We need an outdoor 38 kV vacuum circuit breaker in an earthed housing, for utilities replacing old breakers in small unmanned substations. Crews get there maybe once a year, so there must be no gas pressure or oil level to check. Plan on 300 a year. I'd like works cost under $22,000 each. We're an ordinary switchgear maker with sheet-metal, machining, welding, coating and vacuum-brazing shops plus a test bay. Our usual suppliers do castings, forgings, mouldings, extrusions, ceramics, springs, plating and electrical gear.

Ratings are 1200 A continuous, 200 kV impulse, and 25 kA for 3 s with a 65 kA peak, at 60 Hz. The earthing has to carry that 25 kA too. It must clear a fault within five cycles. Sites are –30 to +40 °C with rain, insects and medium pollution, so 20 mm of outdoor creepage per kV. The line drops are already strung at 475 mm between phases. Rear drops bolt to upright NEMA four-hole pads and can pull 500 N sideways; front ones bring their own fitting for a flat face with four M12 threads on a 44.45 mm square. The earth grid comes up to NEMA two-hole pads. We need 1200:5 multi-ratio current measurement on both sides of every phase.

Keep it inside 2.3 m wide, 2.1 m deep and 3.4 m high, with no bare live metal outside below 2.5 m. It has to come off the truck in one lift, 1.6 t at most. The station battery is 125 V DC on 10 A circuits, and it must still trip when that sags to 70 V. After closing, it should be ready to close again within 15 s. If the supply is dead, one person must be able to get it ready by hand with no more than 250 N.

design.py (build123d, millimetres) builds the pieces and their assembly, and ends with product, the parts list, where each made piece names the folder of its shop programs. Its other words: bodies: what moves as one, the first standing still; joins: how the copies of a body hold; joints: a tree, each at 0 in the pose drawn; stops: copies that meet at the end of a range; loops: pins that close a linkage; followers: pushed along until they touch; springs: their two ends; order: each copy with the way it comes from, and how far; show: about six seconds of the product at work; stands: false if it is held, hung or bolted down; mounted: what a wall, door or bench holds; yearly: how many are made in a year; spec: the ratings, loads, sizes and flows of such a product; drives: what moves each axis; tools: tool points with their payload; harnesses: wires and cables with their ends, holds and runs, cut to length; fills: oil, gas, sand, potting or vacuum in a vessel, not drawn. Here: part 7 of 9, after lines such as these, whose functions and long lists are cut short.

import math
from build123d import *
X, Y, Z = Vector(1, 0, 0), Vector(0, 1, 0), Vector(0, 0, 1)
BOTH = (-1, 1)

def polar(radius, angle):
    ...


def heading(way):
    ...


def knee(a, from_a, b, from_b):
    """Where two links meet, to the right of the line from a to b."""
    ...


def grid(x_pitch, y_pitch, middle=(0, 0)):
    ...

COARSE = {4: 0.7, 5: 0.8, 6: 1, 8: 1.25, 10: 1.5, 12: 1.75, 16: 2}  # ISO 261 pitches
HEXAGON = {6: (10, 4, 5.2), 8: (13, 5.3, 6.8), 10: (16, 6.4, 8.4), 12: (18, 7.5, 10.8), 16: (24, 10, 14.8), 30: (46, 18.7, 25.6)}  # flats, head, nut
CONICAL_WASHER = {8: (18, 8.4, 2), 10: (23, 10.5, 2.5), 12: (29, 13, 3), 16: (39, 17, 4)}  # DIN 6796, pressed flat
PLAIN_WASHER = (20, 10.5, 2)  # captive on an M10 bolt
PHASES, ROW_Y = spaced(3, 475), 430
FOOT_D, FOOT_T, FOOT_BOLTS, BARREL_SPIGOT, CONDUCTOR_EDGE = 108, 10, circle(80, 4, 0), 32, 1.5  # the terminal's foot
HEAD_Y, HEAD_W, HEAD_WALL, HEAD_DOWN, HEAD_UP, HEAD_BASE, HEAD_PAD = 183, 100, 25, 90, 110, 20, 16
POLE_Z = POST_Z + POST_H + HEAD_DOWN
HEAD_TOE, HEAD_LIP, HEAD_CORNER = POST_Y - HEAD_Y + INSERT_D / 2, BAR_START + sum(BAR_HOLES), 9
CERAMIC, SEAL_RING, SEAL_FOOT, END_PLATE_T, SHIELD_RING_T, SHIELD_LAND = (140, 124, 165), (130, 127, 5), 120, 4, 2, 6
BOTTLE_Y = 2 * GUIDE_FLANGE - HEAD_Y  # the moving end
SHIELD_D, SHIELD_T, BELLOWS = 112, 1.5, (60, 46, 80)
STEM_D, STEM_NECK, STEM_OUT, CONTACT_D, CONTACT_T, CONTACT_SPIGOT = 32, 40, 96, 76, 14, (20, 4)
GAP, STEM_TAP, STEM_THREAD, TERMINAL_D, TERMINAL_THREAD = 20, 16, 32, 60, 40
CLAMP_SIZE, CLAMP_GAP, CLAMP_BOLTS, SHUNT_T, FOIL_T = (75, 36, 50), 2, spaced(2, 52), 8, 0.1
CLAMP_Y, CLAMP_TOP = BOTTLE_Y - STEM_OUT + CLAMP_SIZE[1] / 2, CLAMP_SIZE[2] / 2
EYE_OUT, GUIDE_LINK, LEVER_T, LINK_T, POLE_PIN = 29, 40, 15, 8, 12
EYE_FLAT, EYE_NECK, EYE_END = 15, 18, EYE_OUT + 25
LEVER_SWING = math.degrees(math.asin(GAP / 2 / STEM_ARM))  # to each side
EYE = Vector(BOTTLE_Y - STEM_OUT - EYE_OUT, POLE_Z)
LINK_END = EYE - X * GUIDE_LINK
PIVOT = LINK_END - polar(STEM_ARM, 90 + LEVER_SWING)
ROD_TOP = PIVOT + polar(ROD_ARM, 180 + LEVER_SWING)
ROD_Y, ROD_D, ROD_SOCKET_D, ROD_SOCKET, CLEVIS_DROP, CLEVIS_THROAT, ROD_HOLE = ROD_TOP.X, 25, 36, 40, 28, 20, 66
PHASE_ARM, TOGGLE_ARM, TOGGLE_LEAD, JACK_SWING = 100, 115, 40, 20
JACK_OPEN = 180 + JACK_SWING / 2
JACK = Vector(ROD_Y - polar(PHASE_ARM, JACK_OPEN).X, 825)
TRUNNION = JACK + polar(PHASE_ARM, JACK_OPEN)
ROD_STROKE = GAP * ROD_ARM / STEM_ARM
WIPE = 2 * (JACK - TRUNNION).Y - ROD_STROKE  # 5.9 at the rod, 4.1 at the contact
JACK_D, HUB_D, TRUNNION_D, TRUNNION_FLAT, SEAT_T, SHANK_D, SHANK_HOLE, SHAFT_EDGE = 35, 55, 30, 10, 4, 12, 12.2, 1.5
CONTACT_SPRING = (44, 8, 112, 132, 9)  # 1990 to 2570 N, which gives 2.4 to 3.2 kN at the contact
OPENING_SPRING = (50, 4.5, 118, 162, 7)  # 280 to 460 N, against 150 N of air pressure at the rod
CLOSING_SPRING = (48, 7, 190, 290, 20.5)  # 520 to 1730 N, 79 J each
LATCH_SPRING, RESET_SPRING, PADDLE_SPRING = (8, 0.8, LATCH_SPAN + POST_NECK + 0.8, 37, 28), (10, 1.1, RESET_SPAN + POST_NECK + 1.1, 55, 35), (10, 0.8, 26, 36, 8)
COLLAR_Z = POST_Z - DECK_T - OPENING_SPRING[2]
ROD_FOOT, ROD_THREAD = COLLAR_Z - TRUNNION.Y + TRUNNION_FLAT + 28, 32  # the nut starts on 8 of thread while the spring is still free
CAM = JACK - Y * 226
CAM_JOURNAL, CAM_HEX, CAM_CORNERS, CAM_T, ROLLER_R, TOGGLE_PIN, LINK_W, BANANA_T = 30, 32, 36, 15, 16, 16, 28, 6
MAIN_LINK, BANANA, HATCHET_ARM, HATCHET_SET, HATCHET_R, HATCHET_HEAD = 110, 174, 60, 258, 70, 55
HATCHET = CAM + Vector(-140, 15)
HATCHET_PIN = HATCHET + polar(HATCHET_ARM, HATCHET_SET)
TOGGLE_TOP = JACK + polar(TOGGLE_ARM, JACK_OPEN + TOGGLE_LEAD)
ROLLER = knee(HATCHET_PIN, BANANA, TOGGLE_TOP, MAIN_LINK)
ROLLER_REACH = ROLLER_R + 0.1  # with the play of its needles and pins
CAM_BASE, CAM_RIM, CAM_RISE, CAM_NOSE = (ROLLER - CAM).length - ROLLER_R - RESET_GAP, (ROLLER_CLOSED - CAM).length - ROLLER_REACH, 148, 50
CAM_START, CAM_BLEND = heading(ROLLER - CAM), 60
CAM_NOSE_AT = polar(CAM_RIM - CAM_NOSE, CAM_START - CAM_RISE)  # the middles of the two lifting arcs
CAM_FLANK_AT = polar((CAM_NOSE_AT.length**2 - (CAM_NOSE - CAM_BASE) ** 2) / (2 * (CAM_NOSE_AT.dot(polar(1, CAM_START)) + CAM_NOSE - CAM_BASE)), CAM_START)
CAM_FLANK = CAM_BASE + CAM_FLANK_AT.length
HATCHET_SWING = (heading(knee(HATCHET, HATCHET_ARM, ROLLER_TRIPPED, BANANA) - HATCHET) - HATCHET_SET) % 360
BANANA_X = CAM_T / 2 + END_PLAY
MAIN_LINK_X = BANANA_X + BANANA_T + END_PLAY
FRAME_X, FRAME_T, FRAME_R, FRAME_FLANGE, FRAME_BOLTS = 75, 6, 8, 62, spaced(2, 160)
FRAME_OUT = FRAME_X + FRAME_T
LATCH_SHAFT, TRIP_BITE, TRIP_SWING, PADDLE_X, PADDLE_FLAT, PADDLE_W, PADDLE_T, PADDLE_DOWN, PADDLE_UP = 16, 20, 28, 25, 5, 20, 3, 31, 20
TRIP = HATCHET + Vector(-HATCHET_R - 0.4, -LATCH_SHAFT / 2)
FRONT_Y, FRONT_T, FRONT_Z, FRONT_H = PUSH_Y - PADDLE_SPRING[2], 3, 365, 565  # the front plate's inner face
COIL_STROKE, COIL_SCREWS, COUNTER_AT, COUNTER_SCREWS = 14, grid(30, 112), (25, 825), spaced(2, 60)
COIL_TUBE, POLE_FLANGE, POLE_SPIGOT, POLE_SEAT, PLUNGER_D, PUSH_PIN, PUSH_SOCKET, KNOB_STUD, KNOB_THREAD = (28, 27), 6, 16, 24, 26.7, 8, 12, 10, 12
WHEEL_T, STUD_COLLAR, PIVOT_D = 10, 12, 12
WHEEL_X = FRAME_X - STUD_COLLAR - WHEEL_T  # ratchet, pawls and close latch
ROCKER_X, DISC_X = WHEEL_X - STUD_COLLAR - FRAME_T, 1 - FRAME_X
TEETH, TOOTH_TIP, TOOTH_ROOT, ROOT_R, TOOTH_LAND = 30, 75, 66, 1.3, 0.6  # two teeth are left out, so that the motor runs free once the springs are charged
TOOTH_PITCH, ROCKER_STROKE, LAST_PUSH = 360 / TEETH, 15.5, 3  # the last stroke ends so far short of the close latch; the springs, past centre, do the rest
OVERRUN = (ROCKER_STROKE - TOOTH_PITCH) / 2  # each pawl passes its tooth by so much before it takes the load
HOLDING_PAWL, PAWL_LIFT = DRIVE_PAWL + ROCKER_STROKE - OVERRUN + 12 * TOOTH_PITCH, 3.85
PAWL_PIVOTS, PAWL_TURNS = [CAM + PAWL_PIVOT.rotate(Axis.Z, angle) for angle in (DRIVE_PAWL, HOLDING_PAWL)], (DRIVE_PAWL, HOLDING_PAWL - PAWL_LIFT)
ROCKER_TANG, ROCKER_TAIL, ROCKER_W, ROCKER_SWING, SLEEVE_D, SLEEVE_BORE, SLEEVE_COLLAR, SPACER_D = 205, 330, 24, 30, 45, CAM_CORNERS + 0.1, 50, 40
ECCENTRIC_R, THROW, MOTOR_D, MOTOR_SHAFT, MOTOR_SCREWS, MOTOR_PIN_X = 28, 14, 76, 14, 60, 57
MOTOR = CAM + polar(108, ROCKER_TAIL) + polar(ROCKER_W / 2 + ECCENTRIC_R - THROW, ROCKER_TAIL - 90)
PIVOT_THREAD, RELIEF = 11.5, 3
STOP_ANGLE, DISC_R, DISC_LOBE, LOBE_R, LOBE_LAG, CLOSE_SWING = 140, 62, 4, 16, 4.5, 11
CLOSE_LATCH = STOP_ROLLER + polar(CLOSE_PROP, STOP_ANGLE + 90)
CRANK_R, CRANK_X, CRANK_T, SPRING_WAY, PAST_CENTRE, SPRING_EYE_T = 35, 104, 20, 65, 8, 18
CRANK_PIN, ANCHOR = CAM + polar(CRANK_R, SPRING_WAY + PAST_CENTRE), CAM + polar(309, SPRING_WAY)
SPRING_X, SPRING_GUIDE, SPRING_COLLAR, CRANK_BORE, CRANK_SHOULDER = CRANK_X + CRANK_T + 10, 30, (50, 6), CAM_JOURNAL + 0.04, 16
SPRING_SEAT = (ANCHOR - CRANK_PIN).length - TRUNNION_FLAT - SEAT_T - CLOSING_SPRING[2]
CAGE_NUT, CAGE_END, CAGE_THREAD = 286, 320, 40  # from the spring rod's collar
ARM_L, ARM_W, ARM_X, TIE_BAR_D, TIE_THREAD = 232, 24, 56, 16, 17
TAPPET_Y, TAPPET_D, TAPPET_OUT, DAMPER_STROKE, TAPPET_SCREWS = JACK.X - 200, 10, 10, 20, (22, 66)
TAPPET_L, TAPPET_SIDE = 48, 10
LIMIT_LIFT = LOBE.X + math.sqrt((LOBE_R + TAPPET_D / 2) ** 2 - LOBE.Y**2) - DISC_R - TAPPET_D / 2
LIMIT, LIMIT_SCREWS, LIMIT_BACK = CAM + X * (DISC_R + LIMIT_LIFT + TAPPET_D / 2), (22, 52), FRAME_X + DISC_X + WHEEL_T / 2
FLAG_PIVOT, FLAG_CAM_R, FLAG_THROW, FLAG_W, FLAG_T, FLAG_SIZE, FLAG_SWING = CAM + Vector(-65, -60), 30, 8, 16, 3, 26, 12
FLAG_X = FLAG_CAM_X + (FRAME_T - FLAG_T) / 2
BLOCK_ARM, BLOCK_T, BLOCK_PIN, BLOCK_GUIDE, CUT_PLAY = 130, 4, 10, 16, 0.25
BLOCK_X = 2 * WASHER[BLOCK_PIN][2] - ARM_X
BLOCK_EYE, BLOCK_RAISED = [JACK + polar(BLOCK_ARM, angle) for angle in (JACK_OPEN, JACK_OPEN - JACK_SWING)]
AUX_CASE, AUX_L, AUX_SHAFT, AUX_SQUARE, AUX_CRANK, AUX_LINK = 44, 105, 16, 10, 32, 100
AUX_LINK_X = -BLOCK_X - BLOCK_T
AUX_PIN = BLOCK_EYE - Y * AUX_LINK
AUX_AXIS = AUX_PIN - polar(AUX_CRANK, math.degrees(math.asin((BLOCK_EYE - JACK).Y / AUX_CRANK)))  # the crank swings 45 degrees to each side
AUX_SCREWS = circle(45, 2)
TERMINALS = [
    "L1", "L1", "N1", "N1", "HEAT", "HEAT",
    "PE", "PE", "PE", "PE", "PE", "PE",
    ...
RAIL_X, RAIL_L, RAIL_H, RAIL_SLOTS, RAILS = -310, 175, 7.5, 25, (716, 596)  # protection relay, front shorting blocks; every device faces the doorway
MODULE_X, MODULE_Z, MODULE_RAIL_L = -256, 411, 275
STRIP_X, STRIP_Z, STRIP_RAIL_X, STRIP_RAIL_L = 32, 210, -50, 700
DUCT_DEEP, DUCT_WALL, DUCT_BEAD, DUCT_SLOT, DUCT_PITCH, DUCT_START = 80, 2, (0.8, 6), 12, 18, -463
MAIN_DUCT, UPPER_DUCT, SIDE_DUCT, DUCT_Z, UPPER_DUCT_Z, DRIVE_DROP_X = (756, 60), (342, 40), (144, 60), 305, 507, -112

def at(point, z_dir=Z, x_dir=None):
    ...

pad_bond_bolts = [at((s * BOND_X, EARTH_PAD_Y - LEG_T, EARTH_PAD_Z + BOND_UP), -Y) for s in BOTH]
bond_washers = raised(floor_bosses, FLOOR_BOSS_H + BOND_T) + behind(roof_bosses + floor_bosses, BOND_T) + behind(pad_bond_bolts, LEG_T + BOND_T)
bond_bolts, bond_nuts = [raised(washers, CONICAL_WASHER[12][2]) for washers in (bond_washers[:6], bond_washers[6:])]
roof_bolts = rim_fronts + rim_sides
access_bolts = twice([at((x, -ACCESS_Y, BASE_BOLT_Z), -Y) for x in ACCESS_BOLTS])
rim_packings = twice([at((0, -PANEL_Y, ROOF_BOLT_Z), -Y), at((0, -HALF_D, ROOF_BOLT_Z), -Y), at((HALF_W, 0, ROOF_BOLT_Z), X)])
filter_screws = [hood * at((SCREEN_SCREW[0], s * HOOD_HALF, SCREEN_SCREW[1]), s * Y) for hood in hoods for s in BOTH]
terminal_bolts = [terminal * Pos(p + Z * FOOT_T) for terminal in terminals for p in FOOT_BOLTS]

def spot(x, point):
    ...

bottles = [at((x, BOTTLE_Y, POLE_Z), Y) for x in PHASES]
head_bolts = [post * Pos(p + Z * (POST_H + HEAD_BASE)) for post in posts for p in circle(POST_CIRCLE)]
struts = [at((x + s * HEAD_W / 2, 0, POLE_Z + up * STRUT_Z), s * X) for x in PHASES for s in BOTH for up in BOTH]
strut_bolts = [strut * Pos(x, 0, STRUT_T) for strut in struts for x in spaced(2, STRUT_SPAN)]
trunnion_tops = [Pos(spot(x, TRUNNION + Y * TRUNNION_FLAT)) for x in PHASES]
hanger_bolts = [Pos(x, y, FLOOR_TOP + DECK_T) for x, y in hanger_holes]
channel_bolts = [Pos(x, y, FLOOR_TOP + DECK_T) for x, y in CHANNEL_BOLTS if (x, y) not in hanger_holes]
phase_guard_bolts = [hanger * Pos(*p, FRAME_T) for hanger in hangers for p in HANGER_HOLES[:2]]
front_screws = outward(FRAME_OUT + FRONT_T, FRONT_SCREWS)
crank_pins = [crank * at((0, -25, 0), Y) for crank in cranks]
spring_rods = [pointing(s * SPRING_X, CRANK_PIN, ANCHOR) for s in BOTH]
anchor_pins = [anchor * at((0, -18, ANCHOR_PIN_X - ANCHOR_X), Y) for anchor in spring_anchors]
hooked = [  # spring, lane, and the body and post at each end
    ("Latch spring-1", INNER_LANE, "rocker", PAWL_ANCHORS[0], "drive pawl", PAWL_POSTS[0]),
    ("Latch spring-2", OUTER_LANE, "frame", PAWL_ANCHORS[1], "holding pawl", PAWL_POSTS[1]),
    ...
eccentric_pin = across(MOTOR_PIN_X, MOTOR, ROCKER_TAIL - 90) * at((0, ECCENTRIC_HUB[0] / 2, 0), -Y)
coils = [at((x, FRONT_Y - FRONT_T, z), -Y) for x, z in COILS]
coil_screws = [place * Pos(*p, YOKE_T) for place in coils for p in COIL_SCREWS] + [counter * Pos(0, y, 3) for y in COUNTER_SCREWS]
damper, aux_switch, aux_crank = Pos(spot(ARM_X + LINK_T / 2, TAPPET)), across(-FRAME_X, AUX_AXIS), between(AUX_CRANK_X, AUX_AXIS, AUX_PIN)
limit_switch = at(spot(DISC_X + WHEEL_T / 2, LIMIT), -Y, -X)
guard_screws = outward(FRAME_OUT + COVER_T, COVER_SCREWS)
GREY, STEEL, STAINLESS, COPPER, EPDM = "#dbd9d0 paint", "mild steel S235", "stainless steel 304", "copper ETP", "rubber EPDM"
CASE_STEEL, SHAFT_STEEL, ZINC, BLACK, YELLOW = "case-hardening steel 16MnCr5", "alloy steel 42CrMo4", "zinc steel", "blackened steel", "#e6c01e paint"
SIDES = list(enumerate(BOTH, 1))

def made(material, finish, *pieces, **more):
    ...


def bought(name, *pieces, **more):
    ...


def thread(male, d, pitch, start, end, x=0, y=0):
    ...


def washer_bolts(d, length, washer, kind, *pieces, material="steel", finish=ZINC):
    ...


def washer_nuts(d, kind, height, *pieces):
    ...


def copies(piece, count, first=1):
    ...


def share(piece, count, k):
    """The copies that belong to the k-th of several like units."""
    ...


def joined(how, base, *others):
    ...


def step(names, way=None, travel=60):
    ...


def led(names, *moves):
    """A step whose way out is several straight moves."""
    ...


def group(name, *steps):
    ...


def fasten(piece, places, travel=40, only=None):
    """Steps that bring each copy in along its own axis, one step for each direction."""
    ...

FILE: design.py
roof_order = [
    *[group(f"bushing {k}", step(f"Conductor-{k}"), step(f"Bushing cap-{k}", Z), step(f"Cap gasket-{k}", -Z, 1200), step(f"Porcelain-{k}", -Z, 1200),
            *[step(name, -Z, 200) for name in (f"Tail cushion-{k}", f"Thrust washer-{k}", f"Disc spring-{k}", f"Disc spring-{k + 6}", f"Conductor nut-{k}",
                                               f"Stud connector-{k}")]) for k in range(1, 7)],
    *[group(f"transformer {k}", step(f"CT core-{k}"), {"put": [f"CT winding-{k}"], "in_place": "wound"}) for k in range(1, 7)],
    *[group(f"CT mount {k}", step(f"CT ring-{k}"), step([f"Earth screen-{k}", *share("CT stud", 3, k)], -Z)) for k in range(1, 7)],
    group("roof", step("Roof-1"), step(copies("Roof rib", 2) + copies("Roof boss", 2) + copies("Roof wireway", 2), -Z, 100),
          *[step(f"@CT mount {k}", -Z, 100) for k in range(1, 7)],
          step(copies("Lifting lug", 4) + copies("Earth plate", 2, 3) + copies("Bushing pad", 6), Z), step(copies("Clamp stud", 24), Z),
          *[step(name, -Z, 100) for name in copies("Roof gasket", 4)], step(copies("Flange gasket", 6) + copies("Gasket stop", 6), Z, 100),
          *[step(f"@bushing {k}", Z, 750) for k in range(1, 7)],
          *[led(share(piece, 6, k), Z * 26, Y * (s * 160)) for piece in ("Clamp cushion", "Clamp ring") for k, s in SIDES], step(copies("Clamp nut", 24), Z),
          step(copies("CT plate", 6), -Z, 700), *[step(f"@transformer {k}", -Z, 700) for k in range(1, 7)], step(copies("CT plate", 6, 7), -Z, 600), step(copies("CT nut", 18), -Z)),
    step("@roof", Z, 700), *[led(f"Rim packing-{k}", -Z * 34, Plane(packing).z_dir * 60) for k, packing in enumerate(rim_packings, 1)], *fasten("Roof bolt", roof_bolts),
    step(copies("Lower bond", 2), Y, 400),
    *[led(name, -Z * (s * 560), -X * (side * 330), Y * 250) for piece in ("Bond washer", "Bond bolt") for k, s in SIDES for name, side in zip(share(piece, 2, k), BOTH)],
    *fasten("Bond washer", bond_washers, only=share("Bond washer", 4, 2)), *fasten("Bond bolt", bond_bolts + pad_bond_bolts, only=share("Bond bolt", 4, 2)), *fasten("Bond nut", bond_nuts),
]
closing_order = [
    *[part for k in (1, 2, 3) for part in (group(f"terminal {k}", step(f"Terminal barrel-{k}"), step(f"Terminal foot-{k}", -Z), step(f"Terminal spade-{k}", X)), step(f"@terminal {k}", Z))],
    *[led(copies("Terminal bolt", len(terminal_bolts))[k::len(FOOT_BOLTS)], Z * 32, bolt - X * 20) for k, bolt in enumerate(FOOT_BOLTS)],
    *[part for k, s in SIDES for part in (
        group(f"filter {k}", step(f"Filter tray-{k}"), step(f"Filter mat-{k}", Z)), step(f"@filter {k}", -Z),
        group(f"access {k}", step(f"Access panel-{k}"), step(share("Panel stiffener", 2, k), -s * Y), step(share("Handle rose", 4, k), s * Y), step(share("Handle", 2, k), s * Y)),
        led(f"@access {k}", -Z * 40, Y * s * 120))],
    *fasten("Filter screw", filter_screws), *fasten("Access bolt", access_bolts),
    step(["Warning label-1", "Rating plate-1"], -Y), step("Tag-1", -Y), {"put": ["Tag tie-1"], "in_place": "tied"},
]

POLES = list(enumerate(PHASES, 1))
GEAR_MOTOR, RELEASES = "planetary gear motor 125 V DC 250 W, 120 rpm, 20 N m", ((1, "close"), (2, "trip"))
DAMPER, AUX, LIMIT_SWITCH = "hydraulic shock absorber, 20 stroke, 60 J", "rotary auxiliary switch 6 NO + 6 NC, 90 degrees, 125 V DC 10 A, with leads", "limit switch 2 NO + 1 NC, 125 V DC 10 A, with leads"


def grooved_pins(size, piece):
    return bought(f"grooved pin ISO 8740 {size}", piece, material="steel", finish=ZINC)


def case_threads(back, screws):
    return [{"male": False, "d": 5, "pitch": 0.8, "from": [back, s * TAPPET_SIDE, -z], "to": [back - 12, s * TAPPET_SIDE, -z]} for s, z in zip(BOTH, screws)]


pole_pieces = {
    **made("ceramic Al2O3", "white ceramic", "Ceramic"),
    **made("stainless steel 304L", "nickel", "Moving end plate", "Fixed end plate"),
    **made("stainless steel 304L", "stainless steel", "End shield", "Bellows shield"),
    **made("stainless steel 316L", "stainless steel", "Bellows"),
    **made("copper OFHC", "copper", "Fixed stem", "Vapour shield", "Shield ring", "Seal ring"),
    **made("copper OFHC", "silver", "Moving stem", threads=[thread(False, STEM_TAP, COARSE[STEM_TAP], -STEM_OUT, STEM_THREAD - STEM_OUT)]),
    **made("copper-chromium contact", "copper", "Moving contact", "Fixed contact"),
    **made("phenolic laminate", "#6b4423 plastic", "Guide bush"),
    **made("aluminium 6061-T6", "aluminium", "Centring ring", "Post insert"),
    **made("aluminium A356", "silver", "Moving head", "Fixed head"),
    **made("cast epoxy", "#8a3a22 plastic", "Post insulator"),
    **made("pultruded GRP", "#b9c48c plastic", "Strut", "Drive rod"),
    **made("GPO-3 laminate", "#a3362c plastic", "Barrier"),
    **made(COPPER, "silver", "Stem clamp"),
    **made("laminated busbar copper", "silver", "Shunt", "Bus link"),
    **made(STAINLESS, "stainless steel", "Pressure plate"),
    **made(STEEL, ZINC, "Pole channel", "Barrier angle", "Guide link", "Angled lever", "Spring seat"),
    **made("steel C45", ZINC, "Rod clevis"),
    **made("steel C45", ZINC, "Rod foot", threads=[thread(True, 12, 1.75, -ROD_FOOT, ROD_THREAD - ROD_FOOT)]),
    **made("steel C45", ZINC, "Eye bolt", threads=[thread(True, STEM_TAP, COARSE[STEM_TAP], EYE_END, EYE_NECK + RELIEF)]),
    **made(SHAFT_STEEL, BLACK, "Pole pin", "Trunnion"),
    **made("spring steel", BLACK, "Opening spring", "Contact spring"),
    **bought("ISO4017 M10x20", "Channel bolt"), **bought("ISO4017 M12x25", "Post bolt"), **bought("ISO4017 M12x40", "Head bolt"), **bought("ISO4017 M16x65", "Stem bolt"),
    **bought("ISO4017 M8x80", "Stem clamp bolt"), **bought("ISO4017 M8x20", "Barrier bolt", "Angle bolt"),
    **bought("ISO4032 M10", "Channel nut"), **bought("ISO4032 M8", "Barrier nut", "Angle nut"),
    **bought("ISO4035 M16", "Eye nut"), **bought("ISO7040 M12", "Wipe nut"), **bought("DIN6799 9", "Pole clip"), **grooved_pins("8 x 36", "Rod pin"),
    **bought("large washer ISO 7093 for M8", "Barrier washer", material=STEEL, finish=ZINC),
    **washer_nuts(12, "hexagon nut", HEXAGON[12][2], "Bus nut"), **washer_nuts(8, "all-metal lock nut", 8, "Stem clamp nut"),
    **bought("conical washer DIN 6796 for M16", "Stem washer", material="spring steel", finish=ZINC),
    **washer_bolts(10, 30, PLAIN_WASHER, "plain washer", "Strut bolt"),
    **washer_bolts(12, 55, CONICAL_WASHER[12], "conical washer DIN 6796", "Bus bolt"), **washer_bolts(12, 70, CONICAL_WASHER[12], "conical washer DIN 6796", "Connector bolt"),
}
drive_pieces = {
    **made(STEEL, ZINC, "Hanger", "Left drive plate", "Right drive plate", "Front plate", "Trip paddle", "Jack housing", "Cam housing", "Disc spacer", "Cam spacer",
           "Rocker ring", "Ratchet spacer", "Link spacer", "Latch spacer",
           "Block link", "Flag cam", "Flag stud", "Auxiliary crank", "Auxiliary link"),
    **made(STEEL, YELLOW, "Charge flag", "Hand lever"),
    **made("aluminium 5052-H32", YELLOW, "Left guard", "Right guard", "Phase guard"),
    **made("structural steel S355", ZINC, "Lever hub", "Phase cheek", "Centre cheek", "Stop arm", "Stop disc", "Main link", "Latch link"),
    **made(STEEL, "#c0281e paint", "Flag"),
    **made("bronze CuSn12", "bronze", "Rocker sleeve"),
    **made(SHAFT_STEEL, BLACK, "Tie bar"),
    **made("steel C45", BLACK, "Spring crank", "Anchor tube", "Spring anchor", "Rocker"),
    **made("steel C45", BLACK, "Spring rod", threads=[thread(True, 12, 1.75, SPRING_SEAT + CAGE_END, SPRING_SEAT + CAGE_END - CAGE_THREAD)]),
    **made(SHAFT_STEEL, BLACK, "Jack shaft", "Cam shaft", "Pivot stud", "Lever pin", "Latch pin", "Latch shaft", "Block pin"), **made(SHAFT_STEEL, BLACK, "Auxiliary pin", folder="block_pin"),
    **made(CASE_STEEL, BLACK, "Closing cam", "Ratchet wheel", "Pawl", "Eccentric", "Cam roller", "Roller pin", "Stop pin", "Trip latch", "Trip shaft", "Close latch"),
    **made("spring steel", BLACK, "Closing spring", "Latch spring", "Reset spring", "Paddle spring"),
    **made(STEEL, ZINC, "Coil yoke", "Knob shroud"),
    **made("free-cutting steel 11SMnPb30", "nickel", "Coil pole", "Coil plunger"),
    **made("brass C260", "brass", "Coil tube"),
    **made("phenolic laminate", "#6b4423 plastic", "Coil bobbin"),
    **made("copper winding", "copper", "Coil winding"),
    **made("stainless steel 303", "stainless steel", "Push pin"),
    **bought("BEARING 6007", "Jack bearing inner ring", "Jack bearing outer ring"), **bought("BEARING 6206", "Cam bearing inner ring", "Cam bearing outer ring"),
    **bought("BEARING 6902", "Trip bearing inner ring", "Trip bearing outer ring"),
    **bought("needle roller bearing cage K 16 x 20 x 13", "Needle cage", material="bearing steel 100Cr6", finish="steel", grams=8),
    **bought(GEAR_MOTOR, "Motor case", material="steel", finish="black paint", grams=3900, threads=[thread(False, 6, 1, 0, 14, *p) for p in grid(MOTOR_SCREWS, MOTOR_SCREWS)]),
    **bought(GEAR_MOTOR, "Motor shaft", material="steel", finish="steel", grams=90),
    **{f"{kind.title()} knob": {"bought": f"mushroom knob 32, stud M6 x 10, {colour}", "material": "bakelite", "finish": f"{colour} plastic", "threads": [thread(True, 6, 1, 0, -KNOB_STUD)]}
       for (_, kind), colour in zip(RELEASES, ("red", "green"))},

    **bought(DAMPER, "Damper case", material="steel", finish=BLACK, grams=420, threads=case_threads(FRAME_X - ARM_X - LINK_T / 2, TAPPET_SCREWS)),
    **bought(DAMPER, "Damper rod", material="steel", finish="chrome", grams=30),
    **bought(AUX, "Auxiliary switch", material="PA6-GF30 V0", finish="dark grey plastic", grams=320, threads=[thread(False, 5, 0.8, 0, 12, p.X, p.Y) for p in AUX_SCREWS]),
    **bought(AUX, "Auxiliary shaft", material="steel", finish="steel", grams=60),
    **bought(LIMIT_SWITCH, "Limit switch", material="PA6-GF30 V0", finish="dark grey plastic", grams=70, threads=case_threads(LIMIT_BACK, LIMIT_SCREWS)),
    **bought(LIMIT_SWITCH, "Limit plunger", material="steel", finish="steel", grams=30),
    **bought("operations counter, 6 digits, 125 V DC 2 W, with leads", "Counter", material="ABS V0", finish="black plastic", grams=90),
    **bought("yoke-type needle roller bearing RSTO 6, 10 x 19 x 9.8", "Stop roller", material="bearing steel 100Cr6", finish="steel"),
    **bought("shoulder screw ISO 7379 16 x 20, M12", "Crank screw", material=SHAFT_STEEL, finish=BLACK, threads=[thread(True, 12, 1.75, 0, -18)]),
    **bought("grooved pin with neck DIN 1469 6 x 20", "Short post", material="steel", finish=ZINC),
    **bought("grooved pin with neck DIN 1469 6 x 50", "Long post", material="steel", finish=ZINC),
    **bought("parallel key DIN 6885 A 10 x 8 x 125", "Hub key", material="steel C45", finish="steel"), **grooved_pins("8 x 50", "Crank pin"), **grooved_pins("8 x 36", "Anchor pin"),
    **grooved_pins("5 x 24", "Eccentric pin"), **grooved_pins("6 x 14", "Spring peg"), **grooved_pins("6 x 18", "Latch peg"),
    **bought("circlip DIN 472 62 x 2", "Bearing circlip", material="spring steel", finish=BLACK, flexible=True),
    **bought("ISO7089 M10", "Block washer", "Auxiliary washer"), **bought("DIN6799 8", "Block clip", "Flag clip", "Auxiliary clip"), **bought("DIN6799 6", "Push clip"),
    **bought("ISO4017 M10x30", "Hanger bolt"), **bought("ISO4017 M8x20", "Tie bolt", "Flag bolt"), **bought("ISO4017 M6x16", "Motor screw", "Phase guard bolt"),
    **bought("ISO4032 M10", "Hanger nut", "Pivot nut"), **bought("ISO7040 M12", "Cage nut"), **bought("CLINCH M6", "Phase guard nut"), **bought("ISO4026 M8x10", "Hub screw"),
    **bought("ISO4762 M6x14", "Housing screw"), **bought("ISO4762 M6x8", "Front screw", "Guard screw"), **bought("ISO4762 M5x12", "Paddle screw"), **bought("ISO4762 M5x8", "Coil screw"),
    **bought("ISO4762 M5x16", "Switch screw"), **bought("DIN6799 9", "Pivot clip"), **bought("DIN6799 12", "Toggle clip", "Shaft clip", "Guide clip"),
}
drive_bodies = {
    "motor": ["Motor shaft-1", "Eccentric-1", "Eccentric pin-1"],
    "rocker": ["Rocker-1", "Pivot stud-1", "Pivot nut-1", "Pivot clip-1", "Short post-1", "Short post-7"],
    "drive pawl": ["Pawl-1", "Short post-2"],
    "holding pawl": ["Pawl-2", "Short post-4"],
    "cam shaft": ["Cam shaft-1", "Closing cam-1", "Ratchet wheel-1", "Stop disc-1", "Stop roller-1", "Stop pin-1", "Disc spacer-1", "Flag cam-1", "Rocker sleeve-1", "Rocker ring-1", "Ratchet spacer-1",
                  *copies("Cam spacer", 2), *copies("Spring crank", 2), *copies("Crank pin", 2), *copies("Crank screw", 2), *copies("Cam bearing inner ring", 2)],
    "anchor": ["Anchor tube-1", *copies("Spring anchor", 2), *copies("Anchor pin", 2), *copies("Spring seat", 2, 4)],
    **{f"spring rod {k}": [f"Spring rod-{k}", f"Cage nut-{k}"] for k in (1, 2)},
    **{f"{kind} coil": [f"Coil plunger-{k}", f"Push pin-{k}", f"Push clip-{k}", f"{kind.title()} knob-1"] for k, kind in RELEASES},
    "close latch": ["Close latch-1", "Short post-6", "Latch peg-1"],
    "block link": ["Block link-1"],
    "charge flag": ["Charge flag-1"],
    "trip shaft": ["Trip shaft-1", "Trip paddle-1", "Paddle screw-1", *copies("Shaft clip", 2), *copies("Trip bearing inner ring", 2)],
    "trip latch": ["Trip latch-1", "Long post-3", "Latch pin-1", "Toggle clip-3"],
    **{f"latch link {k}": [f"Latch link-{k}"] for k in (1, 2)},
    "main link 1": ["Main link-1", "Roller pin-1", "Toggle clip-2", "Toggle clip-4"],
    "main link 2": ["Main link-2"],
    "cam roller": ["Cam roller-1", "Needle cage-1"],
    "jack shaft": ["Jack shaft-1", "Flag-1", "Link spacer-1", "Lever pin-1", "Toggle clip-1", "Block pin-1", "Block clip-1", *copies("Block washer", 2),
                   "Auxiliary pin-1", "Auxiliary clip-1", *copies("Auxiliary washer", 2), *copies("Hub screw", 3),
                   *copies("Lever hub", 3), *copies("Hub key", 3), *copies("Phase cheek", 4), *copies("Centre cheek", 2), *copies("Stop arm", 2), *copies("Jack bearing inner ring", 4)],
    "damper": ["Damper rod-1"],
    "auxiliary switch": ["Auxiliary shaft-1", "Auxiliary crank-1", "Auxiliary pin-2", *copies("Auxiliary washer", 2, 3), *copies("Auxiliary clip", 2, 2)],
    "auxiliary link": ["Auxiliary link-1"],
    "limit switch": ["Limit plunger-1"],
}
pole_bodies = {name: members for k, _ in POLES for name, members in {
    f"trunnion {k}": [f"Trunnion-{k}", f"Spring seat-{k}"],
    f"rod {k}": [f"Drive rod-{k}", f"Rod foot-{k}", f"Rod clevis-{k}", f"Wipe nut-{k}", *share("Rod pin", 2, k), f"Pole pin-{4 * k}", f"Pole clip-{4 * k}"],
    f"lever {k}": [f"Angled lever-{k}"],
    f"guide link {k}": [*share("Guide link", 2, k), *share("Pole pin", 4, k)[:2], *share("Pole clip", 4, k)[:2]],
    f"contact {k}": [f"Moving stem-{k}", f"Moving contact-{k}", f"Bellows shield-{k}", f"Eye bolt-{k}", f"Eye nut-{k}", f"Stem clamp-{k}",
                     *[name for piece in ("Pressure plate", "Stem clamp bolt", "Stem clamp nut") for name in share(piece, 2, k)]],
}.items()}
pole_joins = [
    *[join for k, _ in POLES for join in (
        *joined("braze", f"Moving end plate-{k}", f"Seal ring-{k}", f"End shield-{k}", f"Bellows-{k}"), [f"Guide bush-{k}", f"Moving end plate-{k}", "glue"],
        *[[f"Seal ring-{n}", f"Ceramic-{n}", "braze"] for n in (k, k + 3)],
        *joined("braze", f"Shield ring-{k}", f"Ceramic-{k}", f"Ceramic-{k + 3}", f"Vapour shield-{k}"),
        *joined("braze", f"Fixed end plate-{k}", f"Seal ring-{k + 3}", f"End shield-{k + 3}", f"Fixed stem-{k}"), [f"Fixed contact-{k}", f"Fixed stem-{k}", "braze"],
        *joined("braze", f"Moving stem-{k}", f"Moving contact-{k}", f"Bellows shield-{k}"), [f"Stem clamp-{k}", f"Moving stem-{k}", "clamp"],
        *joined("glue", f"Drive rod-{k}", f"Rod foot-{k}", f"Rod clevis-{k}"), [f"Rod pin-{2 * k - 1}", f"Rod foot-{k}", "press"], [f"Rod pin-{2 * k}", f"Rod clevis-{k}", "press"])],
    *[[f"Post insulator-{k}", f"Post insert-{k + end}", "overmould"] for k in range(1, 7) for end in (0, 6)],
]
drive_joins = [
    *joined("weld", "Lever hub-1", *share("Phase cheek", 2, 1)), *joined("weld", "Lever hub-3", *share("Phase cheek", 2, 2)),
    *joined("weld", "Lever hub-2", *copies("Centre cheek", 2), *copies("Stop arm", 2)), ["Flag-1", "Stop arm-1", "weld"],
    *joined("press", "Jack shaft-1", *copies("Jack bearing inner ring", 2)),
    *joined("press", "Cam shaft-1", *copies("Crank pin", 2), *copies("Cam bearing inner ring", 2)), ["Stop pin-1", "Stop disc-1", "press"],
    *joined("press", "Anchor tube-1", *copies("Anchor pin", 2)), ["Eccentric pin-1", "Motor shaft-1", "press"], ["Spring peg-1", "Front plate-1", "press"],
    *joined("press", "Rocker-1", "Pivot stud-1", "Short post-1", "Short post-7"), ["Short post-2", "Pawl-1", "press"], ["Short post-4", "Pawl-2", "press"],
    *joined("press", "Close latch-1", "Short post-6", "Latch peg-1"),
    *[join for k, _ in SIDES for join in joined("press", f"Phase guard-{k}", *share("Phase guard nut", 2, k))],
    *joined("press", "Right drive plate-1", "Pivot stud-2", "Short post-3", "Long post-1", "Trip bearing outer ring-2"), *joined("press", "Trip shaft-1", *copies("Trip bearing inner ring", 2)),
    *joined("press", "Left drive plate-1", "Pivot stud-3", "Short post-5", "Long post-2", "Trip bearing outer ring-1"), ["Long post-3", "Trip latch-1", "press"],
    *[[f"{first}-{k}", f"{second}-{k}", how] for k, _ in RELEASES
      for first, second, how in (("Push pin", "Coil plunger", "press"), ("Coil tube", "Coil pole", "glue"), ("Coil winding", "Coil bobbin", "glue"), ("Knob shroud", "Coil yoke", "weld"))],
]


def hinge(body, on, x, point, way=1, **more):
    return {"name": body, "type": "hinge", "on": on, "moves": body, "at": list(spot(x, point)), "axis": [way, 0, 0], **more}


def slide(body, on, place, way, stroke, **more):
    return {"name": body, "type": "slide", "on": on, "moves": body, "at": list(place), "axis": list(way.normalized()), "range": stroke, **more}


def pinned(first, second, x, point):
    return {"between": [first, second], "at": list(spot(x, point)), "axis": [1, 0, 0]}


def seated(copy, place, length, first, second):
    return {"copy": copy, "from": [first, list(place.position)], "to": [second, list((place * Pos(0, 0, length)).position)]}


def poles_at(jack):
    """The jack shaft so far from open; once the contacts touch, the rest of its stroke goes into the contact springs."""
    lift = (JACK + polar(PHASE_ARM, JACK_OPEN - jack) - TRUNNION).Y
    return {"jack shaft": jack, **{f"wipe {k}": max(lift - ROD_STROKE, 0) for k, _ in POLES}}


def closing(angle):
    """What the cam gives, so far from its charged place: it lifts the roller, and the toggle turns the jack shaft."""
    middle, radius = (CAM_FLANK_AT, CAM_FLANK) if angle < CAM_BLEND else (CAM_NOSE_AT, CAM_NOSE)
    roller = knee(CAM + middle.rotate(Axis.Z, angle), radius + ROLLER_REACH, HATCHET_PIN, BANANA)
    return {"trip latch": 0, **poles_at((JACK_OPEN + TOGGLE_LEAD - heading(knee(JACK, TOGGLE_ARM, roller, MAIN_LINK) - JACK)) % 360)}


def charging(stroke):
    """One turn of the motor: the drive pawl pushes the ratchet on, and lets it back onto the holding pawl. After the last, the springs pull it on to the close latch."""
    top = 360 - LAST_PUSH - (STROKES - stroke) * TOOTH_PITCH
    return [{"motor": 360 * stroke - 190, "cam shaft": top + 0.3}, {"motor": 360 * stroke, "cam shaft": top - OVERRUN + 0.3 if stroke < STROKES else 360}]


TOUCH = JACK_SWING / 2 + math.degrees(math.asin((ROD_STROKE - (JACK - TRUNNION).Y) / PHASE_ARM))
OPEN, TOUCHING, CLOSED, STROKES = poles_at(0), poles_at(TOUCH), poles_at(JACK_SWING), TEETH // 2 + 1
UNLATCHED = {"trip coil": COIL_STROKE, "trip latch": 40}
drive_joints = [
    hinge("motor", "frame", FRAME_OUT + 10, MOTOR, after={"cam shaft": charging(STROKES - 1)[1]["cam shaft"], "trip latch": 0, **CLOSED}),  # once charged, its pawl idles
    hinge("rocker", "frame", ROCKER_X + FRAME_T / 2, CAM, range=[0, ROCKER_SWING]),
    hinge("drive pawl", "rocker", WHEEL_X + WHEEL_T / 2, PAWL_PIVOTS[0], range=[-12, 1]),
    hinge("holding pawl", "frame", WHEEL_X + WHEEL_T / 2, PAWL_PIVOTS[1], range=[PAWL_LIFT - 12, PAWL_LIFT + 1]),
    hinge("cam shaft", "frame", 0, CAM),
    hinge("charge flag", "frame", FLAG_X + FLAG_T / 2, FLAG_PIVOT, range=[0, FLAG_SWING]),
    hinge("anchor", "frame", 0, ANCHOR),
    *[slide(f"spring rod {k}", "anchor", spot(s * SPRING_X, ANCHOR), spot(0, CRANK_PIN - ANCHOR), [-0.5, 2 * CRANK_R]) for k, s in enumerate(BOTH, 1)],
    slide("close coil", "frame", coils[0].position, Y, [0, COIL_STROKE]),
    hinge("close latch", "frame", -WHEEL_X - WHEEL_T / 2, CLOSE_LATCH, range=[0, CLOSE_SWING]),
    slide("trip coil", "frame", coils[1].position, Y, [0, COIL_STROKE]),
    hinge("trip shaft", "frame", 0, TRIP, range=[0, TRIP_SWING]),
    hinge("trip latch", "frame", 0, HATCHET, range=[0, HATCHET_SWING], after={"trip coil": COIL_STROKE, **OPEN}),
    *[hinge(f"latch link {k}", "trip latch", s * (BANANA_X + BANANA_T / 2), HATCHET_PIN) for k, s in SIDES],
    hinge("jack shaft", "frame", 0, JACK, -1, range=[0, JACK_SWING + 1]),
    *[hinge(f"main link {k}", "jack shaft", s * (MAIN_LINK_X + LINK_T / 2), TOGGLE_TOP) for k, s in SIDES],
    hinge("cam roller", "main link 1", 0, ROLLER),
    hinge("block link", "jack shaft", BLOCK_X + BLOCK_T / 2, BLOCK_EYE),
    slide("damper", "frame", damper.position, Z, [0, DAMPER_STROKE]),
    hinge("auxiliary link", "jack shaft", AUX_LINK_X + BLOCK_T / 2, BLOCK_EYE),
    hinge("auxiliary switch", "frame", AUX_L - FRAME_X - 10, AUX_AXIS),
    slide("limit switch", "frame", limit_switch.position, -Y, [0, LIMIT_LIFT]),
]
pole_joints = [joint for k, x in POLES for joint in (
    hinge(f"trunnion {k}", "jack shaft", x, TRUNNION),
    slide(f"rod {k}", f"trunnion {k}", spot(x, TRUNNION), -Z, [0, WIPE], name=f"wipe {k}", holds_by="load",
          after={**UNLATCHED, "jack shaft": TOUCH, **{f"wipe {n}": 0 for n, _ in POLES if n != k}}),
    hinge(f"lever {k}", "frame", x, PIVOT, -1, range=[0, 2 * LEVER_SWING]),
    hinge(f"guide link {k}", f"lever {k}", x, LINK_END, range=[0, 2 * LEVER_SWING]),
    slide(f"contact {k}", "frame", Vector(x, BOTTLE_Y, POLE_Z), Y, [0, GAP]))]
drive_stops = [
    {"joint": "jack shaft", "at": 0, "between": ["Stop arm-2", "Tie bar-1"]},
    {"joint": "trip latch", "at": HATCHET_SWING, "between": ["Trip latch-1", "Tie bar-3"]},
    *[{"joint": f"{kind} coil", "at": travel, "between": [f"{piece}-{k}", f"Coil pole-{k}"]} for k, kind in RELEASES for travel, piece in ((0, "Push clip"), (COIL_STROKE, "Coil plunger"))],
]
pole_stops = [stop for k, _ in POLES for stop in (
    {"joint": f"contact {k}", "at": GAP, "between": [f"Moving contact-{k}", f"Fixed contact-{k}"]},
    {"joint": f"wipe {k}", "at": 0, "between": [f"Wipe nut-{k}", f"Trunnion-{k}"]})]
drive_loops = [
    {**pinned("block link", "frame", BLOCK_X + BLOCK_T / 2, FLAG_PIVOT), "type": "slot", "along": list(spot(0, FLAG_PIVOT - BLOCK_EYE).normalized())},
    pinned("main link 1", "main link 2", MAIN_LINK_X + LINK_T / 2, ROLLER),
    pinned("auxiliary link", "auxiliary switch", AUX_LINK_X + BLOCK_T / 2, AUX_PIN),
    *[pinned("main link 1", f"latch link {k}", s * (BANANA_X + BANANA_T / 2), ROLLER) for k, s in SIDES],
    *[pinned(f"spring rod {k}", "cam shaft", s * SPRING_X, CRANK_PIN) for k, s in enumerate(BOTH, 1)],
    *[loop for k, x in POLES for loop in (pinned(f"rod {k}", f"lever {k}", x, ROD_TOP), pinned(f"guide link {k}", f"contact {k}", x, EYE))],
]
followers = [{"joint": joint, "between": [first, second], "toward": way} for joint, first, second, way in [
    ("rocker", "Rocker-1", "Eccentric-1", -1),
    ("drive pawl", "Pawl-1", "Ratchet wheel-1", 1),
    ("holding pawl", "Pawl-2", "Ratchet wheel-1", 1),
    ("close latch", "Close latch-1", "Push pin-1", -1),
    ("trip shaft", "Trip paddle-1", "Push pin-2", -1),
    ("damper", "Damper rod-1", "Stop arm-2", 1),
    ("limit switch", "Limit plunger-1", "Stop disc-1", 1),
    ("charge flag", "Charge flag-1", "Flag cam-1", 1),
    ("door switch", "Door plunger-1", "Door-1", 1),
]] + [
    {"joint": "cam shaft", "between": ["Ratchet wheel-1", "Pawl-1"], "pushed": True},
    {"joint": "jack shaft", "between": ["Cam roller-1", "Closing cam-1"], "pushed": True},
]
springs = [
    *[{"copy": copy, "from": [first, list(spot(lane, start))], "to": [second, list(spot(lane, end))]} for copy, lane, first, start, second, end in hooked],
    seated("Paddle spring-1", at((PADDLE_X, FRONT_Y, TRIP.Y + PADDLE_UP), Y), PADDLE_SPRING[2], "frame", "trip shaft"),
    *[seated(f"Closing spring-{k}", rod * Pos(0, 0, SPRING_SEAT), CLOSING_SPRING[2], f"spring rod {k}", "anchor") for k, rod in enumerate(spring_rods, 1)],
    *[spring for k, x in POLES for spring in (
        seated(f"Contact spring-{k}", trunnion_tops[k - 1] * Pos(0, 0, SEAT_T), CONTACT_SPRING[2], f"trunnion {k}", f"rod {k}"),
        seated(f"Opening spring-{k}", Pos(x, ROD_Y, COLLAR_Z), OPENING_SPRING[2], f"rod {k}", "frame"),
        {"copy": f"Shunt-{k}", "from": ["frame", [x, -HEAD_Y - HEAD_WALL - HEAD_CORNER - 1, POLE_Z + HEAD_UP - HEAD_PAD]],
         "to": [f"contact {k}", [x, CLAMP_Y + CLAMP_SIZE[1] / 2, POLE_Z + CLAMP_TOP]]},
        seated(f"Bellows-{k}", bottles[k - 1] * Pos(0, 0, END_PLATE_T), BELLOWS[2], "frame", f"contact {k}"))],
]


def pole_order(k):
    return [
        group(f"interrupter {k}", step(f"Moving stem-{k}"), step(f"Moving contact-{k}", Y),
              *[step(f"{piece}-{k}", -Y, 250) for piece in ("Bellows shield", "Bellows", "End shield", "Moving end plate")],
              *[step(name, Y, 350) for name in (f"Seal ring-{k}", f"Ceramic-{k}", f"Shield ring-{k}", f"Vapour shield-{k}", f"Ceramic-{k + 3}", f"Seal ring-{k + 3}")],
              group(f"fixed end {k}", step(f"Fixed stem-{k}"), *[step(name, -Y, 200) for name in (f"Fixed end plate-{k}", f"End shield-{k + 3}", f"Fixed contact-{k}")]),
              step(f"@fixed end {k}", Y, 250)),
        *[group(f"post {n}", step([f"Post insert-{n}", f"Post insert-{n + 6}"]), step(f"Post insulator-{n}", X, 150)) for n in (2 * k - 1, 2 * k)],
        group(f"pole {k}", step(f"@interrupter {k}"), *[step(f"{piece}-{k}", -Y, 150) for piece in ("Guide bush", "Centring ring", "Moving head")],
              step(f"Fixed head-{k}", Y), step(f"Stem washer-{k}", Y, 160), step(f"Stem bolt-{k}", Y, 160), *fasten("Strut", struts, only=share("Strut", 4, k)),
              *fasten("Strut bolt", strut_bolts, only=share("Strut bolt", 8, k)),
              step(f"@post {2 * k - 1}", -Z), step(f"@post {2 * k}", -Z), step(f"Pole channel-{k}", -Z), step(share("Post bolt", 8, k), -Z, 100),
              *[led(name, Z * 42, X * math.copysign(80, place.position.X - PHASES[k - 1])) for name, place in zip(share("Head bolt", 8, k), head_bolts[8 * k - 8:])],
              group(f"shunt {k}", step(f"Stem clamp-{k}"), step(f"Pressure plate-{2 * k - 1}", -Z), step(share("Stem clamp bolt", 2, k), -Z, 100), step(f"Shunt-{k}", Z),
                    *[led(names, Z * 20, Y * 80) for names in (f"Pressure plate-{2 * k}", share("Stem clamp nut", 2, k))]),
              step(f"@shunt {k}", -Y, 200),
              step(share("Bus link", 2, k), Z), step(share("Bus bolt", 4, k) + share("Bus bolt", 4, k + 3), Z, 70),
              *[led(share("Bus nut", 2, 2 * k - 2 + n) + share("Bus nut", 2, 2 * k + 4 + n), -Z * 26, X * (s * 80)) for n, s in SIDES],
              group(f"eye {k}", step(f"Eye bolt-{k}"), step(f"Eye nut-{k}", Y)), step(f"@eye {k}", -Y, 120), step(f"Angled lever-{k}", -Y, 100),
              step(f"Guide link-{2 * k - 1}", -X, 100), step(f"Guide link-{2 * k}", X, 100), step(share("Pole pin", 4, k)[:3], -X, 100),
              *[led(name, -Y * 16, X * 100) for name in share("Pole clip", 4, k)[:3]]),
        step(f"@pole {k}", Z),
        group(f"rod {k}", step(f"Drive rod-{k}"), step(f"Rod foot-{k}", -Z), step(f"Rod clevis-{k}", Z), step(share("Rod pin", 2, k), X), step(f"Opening spring-{k}", Z, 650),
              step(f"Contact spring-{k}", -Z, 200), step(f"Spring seat-{k}", -Z)),
        step(f"@rod {k}", -Z, 650), step(f"Pole pin-{4 * k}", -X), step(f"Pole clip-{4 * k}", -Y),
    ]


def coil_order(k):
    return [group(f"bobbin {k}", step(f"Coil bobbin-{k}"), {"put": [f"Coil winding-{k}"], "in_place": "wound"}), group(f"plunger {k}", step(f"Coil plunger-{k}"), step(f"Push pin-{k}", Y)),
            group(f"coil {k}", step(f"Coil pole-{k}"), *[step(name, -Y, 100) for name in (f"Coil tube-{k}", f"@bobbin {k}", f"@plunger {k}")],
                  step(f"Push clip-{k}", -X, 30)), step(f"@coil {k}", -Y)]


def bearing_steps(kind, n, housing, way, travel):
    return [step(f"{kind} housing-{n}", way, travel), step(share("Housing screw", 3, housing), way),
            step([f"{kind} bearing inner ring-{n}", f"{kind} bearing outer ring-{n}"], way, travel), step(f"Bearing circlip-{housing}", way, travel)]


drive_order = group(
    "drive", step("Cam shaft-1"), step("Closing cam-1", X, 150),
    group("toggle", step("Cam roller-1"), step("Needle cage-1", X), step("Latch link-1", -X), step("Latch link-2", X), step("Main link-1", -X), step("Main link-2", X),
          step("Roller pin-1", -X), step(["Toggle clip-2", "Toggle clip-4"], -Y),
          step("Trip latch-1", -Y), step("Latch pin-1", -X), step("Toggle clip-3", -Y), step("Long post-3", -X), step("Link spacer-1", Z)),
    step("@toggle", spot(0, polar(1, 70)), 200),
    group("centre lever", step("Lever hub-2"), step("Centre cheek-1", -X, 100), step("Centre cheek-2", X, 100), step("Stop arm-1", -X), step("Stop arm-2", X), step("Flag-1", -Y)),
    step("@centre lever", Z, 100), led("Lever pin-1", -X * 150), step("Toggle clip-1", -Y), step("Trunnion-2", X, 150),
    *[step(name, -X, 150) for name in ("Cam spacer-2", "Flag cam-1", "Cam spacer-1")], group("stop disc", step("Stop disc-1"), step("Stop roller-1", X), step("Stop pin-1", X)),
    step("@stop disc", -X, 100), step("Disc spacer-1", -X),
    step("Rocker sleeve-1", X, 150),
    group("rocker", step("Rocker-1"), step(["Pivot stud-1", "Short post-1", "Short post-7"], X), step("Pivot nut-1", -X)), step("@rocker", X, 150),
    step("Rocker ring-1", X, 100), step("Ratchet wheel-1", X, 100), step("Ratchet spacer-1", X, 100),
    step("Latch spring-1", X), group("drive pawl", step("Pawl-1"), step("Short post-2", -X)), step("@drive pawl", X), step("Pivot clip-1", -Y, 20),
    group("close latch", step("Close latch-1"), step("Short post-6", -X), step("Latch peg-1", X)), step("@close latch", spot(0, polar(1, STOP_ANGLE + 90)), 200),
    step("Block pin-1", -X), *[led(name, X * 14, -Y * 150) for name in copies("Block washer", 2)], led("Block link-1", X * 10, Z * 400), step("Block clip-1", -Y, 20),
    step("Auxiliary pin-1", X), *[led(name, -X * 14, -Y * 200) for name in ("Auxiliary washer-2", "Auxiliary washer-1")], led("Auxiliary link-1", -X * 10, -Y * 200),
    step("Auxiliary clip-1", -Y, 20),
    step("Latch shaft-1", X, 200), *[step(f"Latch spacer-{k}", s * X, 100) for k, s in SIDES],
    group("left plate", step("Left drive plate-1"), step(["Pivot stud-3", "Short post-5", "Long post-2", "Flag stud-1", *copies("Tie bar", 5)], X),
          step(["Pivot nut-3", "Flag bolt-1", *copies("Tie bolt", 5)], -X),
          step(["Limit switch-1", "Limit plunger-1"], X), step(copies("Switch screw", 2, 5), -X), step("Latch spring-3", X)),
    step("@left plate", -X, 250),
    step(["Pivot clip-3", "Guide clip-1"], -Y, 20), led("Charge flag-1", X * 10, -Z * 200), step("Flag clip-1", -Y, 20),
    group("right plate", step("Right drive plate-1"), step(["Pivot stud-2", "Short post-3", "Long post-1"], -X), step("Pivot nut-2", X),
          step(["Motor case-1", "Motor shaft-1"], X), step(copies("Motor screw", 4), -X),
          step("Eccentric-1", -X), *fasten("Eccentric pin", [eccentric_pin]),
          step("Latch spring-2", -X), group("holding pawl", step("Pawl-2"), step("Short post-4", X)), step("@holding pawl", -X), step("Pivot clip-2", -Y, 20)),
    step("@right plate", X, 150), step(copies("Tie bolt", 5, 6), X),
    led("Reset spring-1", spot(0, polar(20, 220)), -Z * 300), led("Reset spring-2", X * 12, spot(0, polar(15, 58)), Z * 40, -Y * 250),
    group("auxiliary switch", step(["Auxiliary switch-1", "Auxiliary shaft-1"]), step("Auxiliary crank-1", X), step("Auxiliary clip-3", -Y, 30)), step("@auxiliary switch", -Y, 150),
    step([*copies("Switch screw", 2), "Lead bush-1"], -X), *[step(name, -Y, 150) for name in ("Auxiliary washer-3", "Auxiliary washer-4")], step("Auxiliary pin-2", X), step("Auxiliary clip-2", -Y, 20),
    led(["Damper case-1", "Damper rod-1"], -Z * 8, -Y * 100), step(copies("Switch screw", 2, 3), X),
    step("Trip shaft-1", X, 200), *[step([f"Trip bearing inner ring-{k}", f"Trip bearing outer ring-{k}"], s * X, 20) for k, s in SIDES],
    step(copies("Shaft clip", 2), -Y, 20),
    step("Trip paddle-1", -Y), step("Paddle screw-1", -Y),
    group("jack shaft", step("Jack shaft-1"), step("Hub key-2", Y)), step("@jack shaft", X, 700), step("Hub screw-2", Y, 200), step("Anchor tube-1", X, 200),
    *[part for k, s in SIDES for part in (
        *bearing_steps("Cam", k, k + 4, s * X, 60), *bearing_steps("Jack", k, k, s * X, 500),
        group(f"closing spring {k}", step(f"Spring rod-{k}"),
              *[step(name, spot(0, ANCHOR - CRANK_PIN).normalized(), CAGE_END + 20) for name in (f"Closing spring-{k}", f"Spring seat-{k + 3}", f"Spring anchor-{k}", f"Cage nut-{k}")],
              step(f"Spring crank-{k}", -s * X), step(f"Crank screw-{k}", s * X)),
        step(f"@closing spring {k}", s * X), *fasten("Crank pin", crank_pins, 70, [f"Crank pin-{k}"]), *fasten("Anchor pin", anchor_pins, 50, [f"Anchor pin-{k}"]),
        group(f"hanger {k}", step(f"Hanger-{k}"), *bearing_steps("Jack", k + 2, k + 2, -s * X, 60)), step(f"@hanger {k}", s * X, 250),
        group(f"phase lever {k}", step(f"Lever hub-{2 * k - 1}"), step(f"Phase cheek-{2 * k - 1}", -X, 100), step(f"Phase cheek-{2 * k}", X, 100), step(f"Trunnion-{2 * k - 1}", X, 100)),
        step(f"Hub key-{2 * k - 1}", Y), step(f"@phase lever {k}", s * X, 200), step(f"Hub screw-{2 * k - 1}", Y, 80))])
deck_steps = [
    *[part for k, _ in POLES for part in pole_order(k)], drive_order, step("@drive", -Z, 250),
    step(copies("Hanger bolt", len(hanger_bolts)) + copies("Channel bolt", len(channel_bolts)), Z), step(copies("Channel nut", len(channel_bolts)), -Z),
    *[step(name, -Z, 18) for name in copies("Hanger nut", len(hanger_bolts))], led(copies("Wipe nut", 3), -Z * 30, -Y * 200),
    group("front plate", step("Front plate-1"), step("Spring peg-1", Y), step("Paddle spring-1", Y), *[part for k, _ in RELEASES for part in coil_order(k)],
          *[part for k, _ in RELEASES for part in (group(f"yoke {k}", step(f"Coil yoke-{k}"), step(f"Knob shroud-{k}", -Y)), step(f"@yoke {k}", -Y, 110))],
          step("Counter-1", -Y, 80), step(copies("Coil screw", len(coil_screws)), -Y, 100), step(["Close knob-1", "Trip knob-1"], -Y)),
    step("@front plate", -Y), *fasten("Front screw", front_screws),
    led("Left guard-1", -X * 30, -Y * 450), led("Right guard-1", X * 15, -Y * 450), *fasten("Guard screw", guard_screws),
    *[part for k, s in SIDES for part in (group(f"phase guard {k}", step(f"Phase guard-{k}"), step(share("Phase guard nut", 2, k), s * X, 160)), step(f"@phase guard {k}", -Z, 230))],
    *fasten("Phase guard bolt", phase_guard_bolts),
    step(copies("Barrier angle", 2), Z), step(copies("Angle bolt", 4), Z), step(copies("Angle nut", 4), -Z), step(copies("Barrier", 2), Z, 700),
    step(copies("Barrier washer", 6), -X, 30), step(copies("Barrier bolt", 6), -X, 30), step(copies("Barrier nut", 6), X, 30),
]

link_order = [  # through the access openings
    led(share(piece, 4, before + 3 * (n - 1) + k), Y * (s * way), X * math.copysign(100, -x), Y * (s * 700))
    for piece, before, way in (("Connector bolt", 0, 80), ("Bus nut", 6, -30)) for n, s in SIDES for k, x in POLES]


DEVICE, DOOR_SWITCH = {"material": "PA6-GF30 V0", "finish": "light grey plastic"}, "plunger switch 1 NC, 120 V AC 10 A, with leads"
RAIL_DEVICES = {  # from left to right
    "Rail-1": ["Protection relay-1"], "Rail-2": copies("Shorting block", 3),
    "Breaker rail-1": ["Control breaker-1", "Thermostat-1", *copies("Control breaker", 3, 2), "Anti-pump relay-1", "Motor contactor-1"],
    "Terminal rail-1": [*copies("Shorting block", 3, 4), "Terminal strip-1"]}
PILOT_DEVICES = {"Trip button": ("push button 1 NO, green", "green"), "Close button": ("push button 1 NO, red", "red"), "Local selector": ("selector switch 1 changeover, local and remote", "black"),
                 "Open lamp": ("LED pilot lamp 1 W, green", "green"), "Closed lamp": ("LED pilot lamp 1 W, red", "red"), "Charged lamp": ("LED pilot lamp 1 W, yellow", "yellow")}
DUCTS = [("Wire duct", "Duct cover", MAIN_DUCT), ("Upper duct", "Upper duct cover", UPPER_DUCT), ("Side duct", "Side duct cover", SIDE_DUCT)]
control_pieces = {
    **made(STEEL, ZINC, "Control panel", "Gland plate", "Switch panel", "Heater guard"),
    **made(COPPER, "tin", "Earth bar"),
    **made(EPDM, "black rubber", "Gland gasket"),
    **{piece: {"bought": f"22 mm {kind}, 125 V DC", "material": "PC V0", "finish": f"{colour} plastic", "grams": 30,
               "threads": [thread(True, 22, 1.5, 0, -16)]} for piece, (kind, colour) in PILOT_DEVICES.items()},
    **bought("fixing nut M22 x 1.5", "Pilot nut", material="PA6-GF30 V0", finish="black plastic", threads=[thread(False, 22, 1.5, 0, 7)]),
    **{piece: {"bought": kind, "material": "PVC", "finish": "grey plastic"} for duct, cover, (length, wide) in DUCTS
       for piece, kind in ((duct, f"slotted wiring duct {wide} x {DUCT_DEEP}, {length} long"), (cover, f"snap-on cover for wiring duct {wide}, {length} long"))},
    **bought("end bracket 9.5 wide, DIN rail clip", "End stop", **DEVICE, grams=12),
    **bought("open ribbed insert for square tube 60 x 60 x 2", "Riser bush", material="LDPE", finish="black plastic"),
    **bought("open ribbed bush for hole 30", "Lead bush", material="LDPE", finish="black plastic"),
    **bought("self-adhesive cable clip for 5", "Strap clip", material="PA6", finish="black plastic"),
    **bought("cable gland M16 x 1.5", "Heater gland", material="brass C360", finish="nickel", threads=[thread(True, 16, 1.5, 0, -11)]),
    **bought("lock nut M16 x 1.5", "Heater gland nut", material="brass C360", finish="nickel", threads=[thread(False, 16, 1.5, 0, 3)]),
    **bought("ISO4762 M5x10", "Earth bar screw"), **bought("ISO4762 M5x6", "Bar lug screw"),
    **bought("serrated lock washer DIN 6798 for M8", "Earth lock washer", material="spring steel", finish=ZINC),
    **bought("serrated lock washer DIN 6798 for M5", "Bar lock washer", material="spring steel", finish=ZINC),
    **{piece: {"bought": f"DIN rail EN 60715 35 x 7.5, {length} long", "material": "galvanised steel DX51D", "finish": ZINC}
       for piece, length in (("Rail", RAIL_L), ("Breaker rail", MODULE_RAIL_L), ("Terminal rail", STRIP_RAIL_L))},
    **bought("shorting terminal block, 6 ways, 600 V 30 A, DIN rail clip", "Shorting block", **DEVICE, grams=130),
    **bought("overcurrent relay, three 5 A inputs, 125 V DC 5 W, DIN rail clip", "Protection relay", **DEVICE, grams=600),
    **bought("miniature circuit breaker, 2 poles, 250 V AC/DC 10 A, DIN rail clip", "Control breaker", **DEVICE, grams=250),
    **bought("thermostat 120 V AC 10 A, DIN rail clip", "Thermostat", **DEVICE, grams=90),
    **bought("relay 2 changeover, 125 V DC 2 W, DIN rail clip", "Anti-pump relay", **DEVICE, grams=120),
    **bought("contactor 2 poles, 125 V DC 10 A, DIN rail clip", "Motor contactor", **DEVICE, grams=230),

    **bought(f"terminal strip, {len(TERMINALS)} three-conductor ways of 4 mm2 with plug-in bridges, 600 V 30 A, DIN rail clip", "Terminal strip", **DEVICE, grams=2260),
    **bought("strip heater 120 V AC 150 W with thermal cut-out and leads", "Heater", material="aluminium 6063-T6", finish="aluminium", grams=350),
    **bought("cable gland M25 x 1.5", "Gland", material="brass C360", finish="nickel", threads=[thread(True, 25, 1.5, 0, -11)]),
    **bought("lock nut M25 x 1.5", "Gland nut", material="brass C360", finish="nickel", threads=[thread(False, 25, 1.5, 0, 5)]),
    **bought("grommet for hole 52, grip 9", "Grommet", material=EPDM, finish="black rubber"),
    **bought("ISO4017 M8x12", "Boss bolt", "Earth bolt"), **bought("ISO4762 M5x12", "Bracket screw"),
    **bought(DOOR_SWITCH, "Door switch", material="PA6-GF30 V0", finish="dark grey plastic", grams=70, threads=case_threads(LIMIT_BACK, LIMIT_SCREWS)),
    **bought(DOOR_SWITCH, "Door plunger", material="steel", finish="steel", grams=30),
    **bought("LED cabinet lamp 120 V AC 5 W, magnet feet", "Cabinet lamp", material="PC V0", finish="white plastic", grams=200),
    **bought("ISO4017 M8x16", "Panel bolt"), **bought("ISO4017 M6x12", "Gland plate screw"), **bought("ISO4762 M5x8", "Panel screw", "Heater screw", "Cowl screw", "Terminal block screw"),
    **bought("ISO4032 M8", "Panel nut"),
}
control_joins = [
    *joined("weld", "Cabinet side-2", *copies("Panel boss", 2), "Earth boss-3"), *joined("weld", "Cabinet front-1", *copies("Panel boss", 2, 3)),
    *[join for k, sheet in ((1, "Collar-2"), (2, "Door-1")) for join in ([sheet, f"Earth boss-{k}", "weld"], [sheet, f"Strap clip-{k}", "glue"])],
    ["Cabinet bottom-1", "Gland gasket-1", "glue"],
    *[[bar, wall, "weld"] for bar, wall in zip(copies("Long lacing bar", 2) + copies("Short lacing bar", 4),
                                               ("Cabinet side-2", "Cabinet side-1", "Bearer-1", "Side wall-2", "Cabinet front-1", "Cabinet side-2"))],
    *joined("press", "Riser-1", *copies("Riser bush", 2)), ["Lead bush-1", "Left drive plate-1", "press"],
    *[[f"{cover}-1", f"{duct}-1", "snap"] for duct, cover, _ in DUCTS], ["Cabinet lamp-1", "Cabinet front-1", "magnet"],
    ["Switch bracket-1", "Collar-1", "weld"],
    *[[device, rail, "clamp"] for k, (rail, devices) in enumerate(RAIL_DEVICES.items(), 1) for device in devices + share("End stop", 2, k)],
]
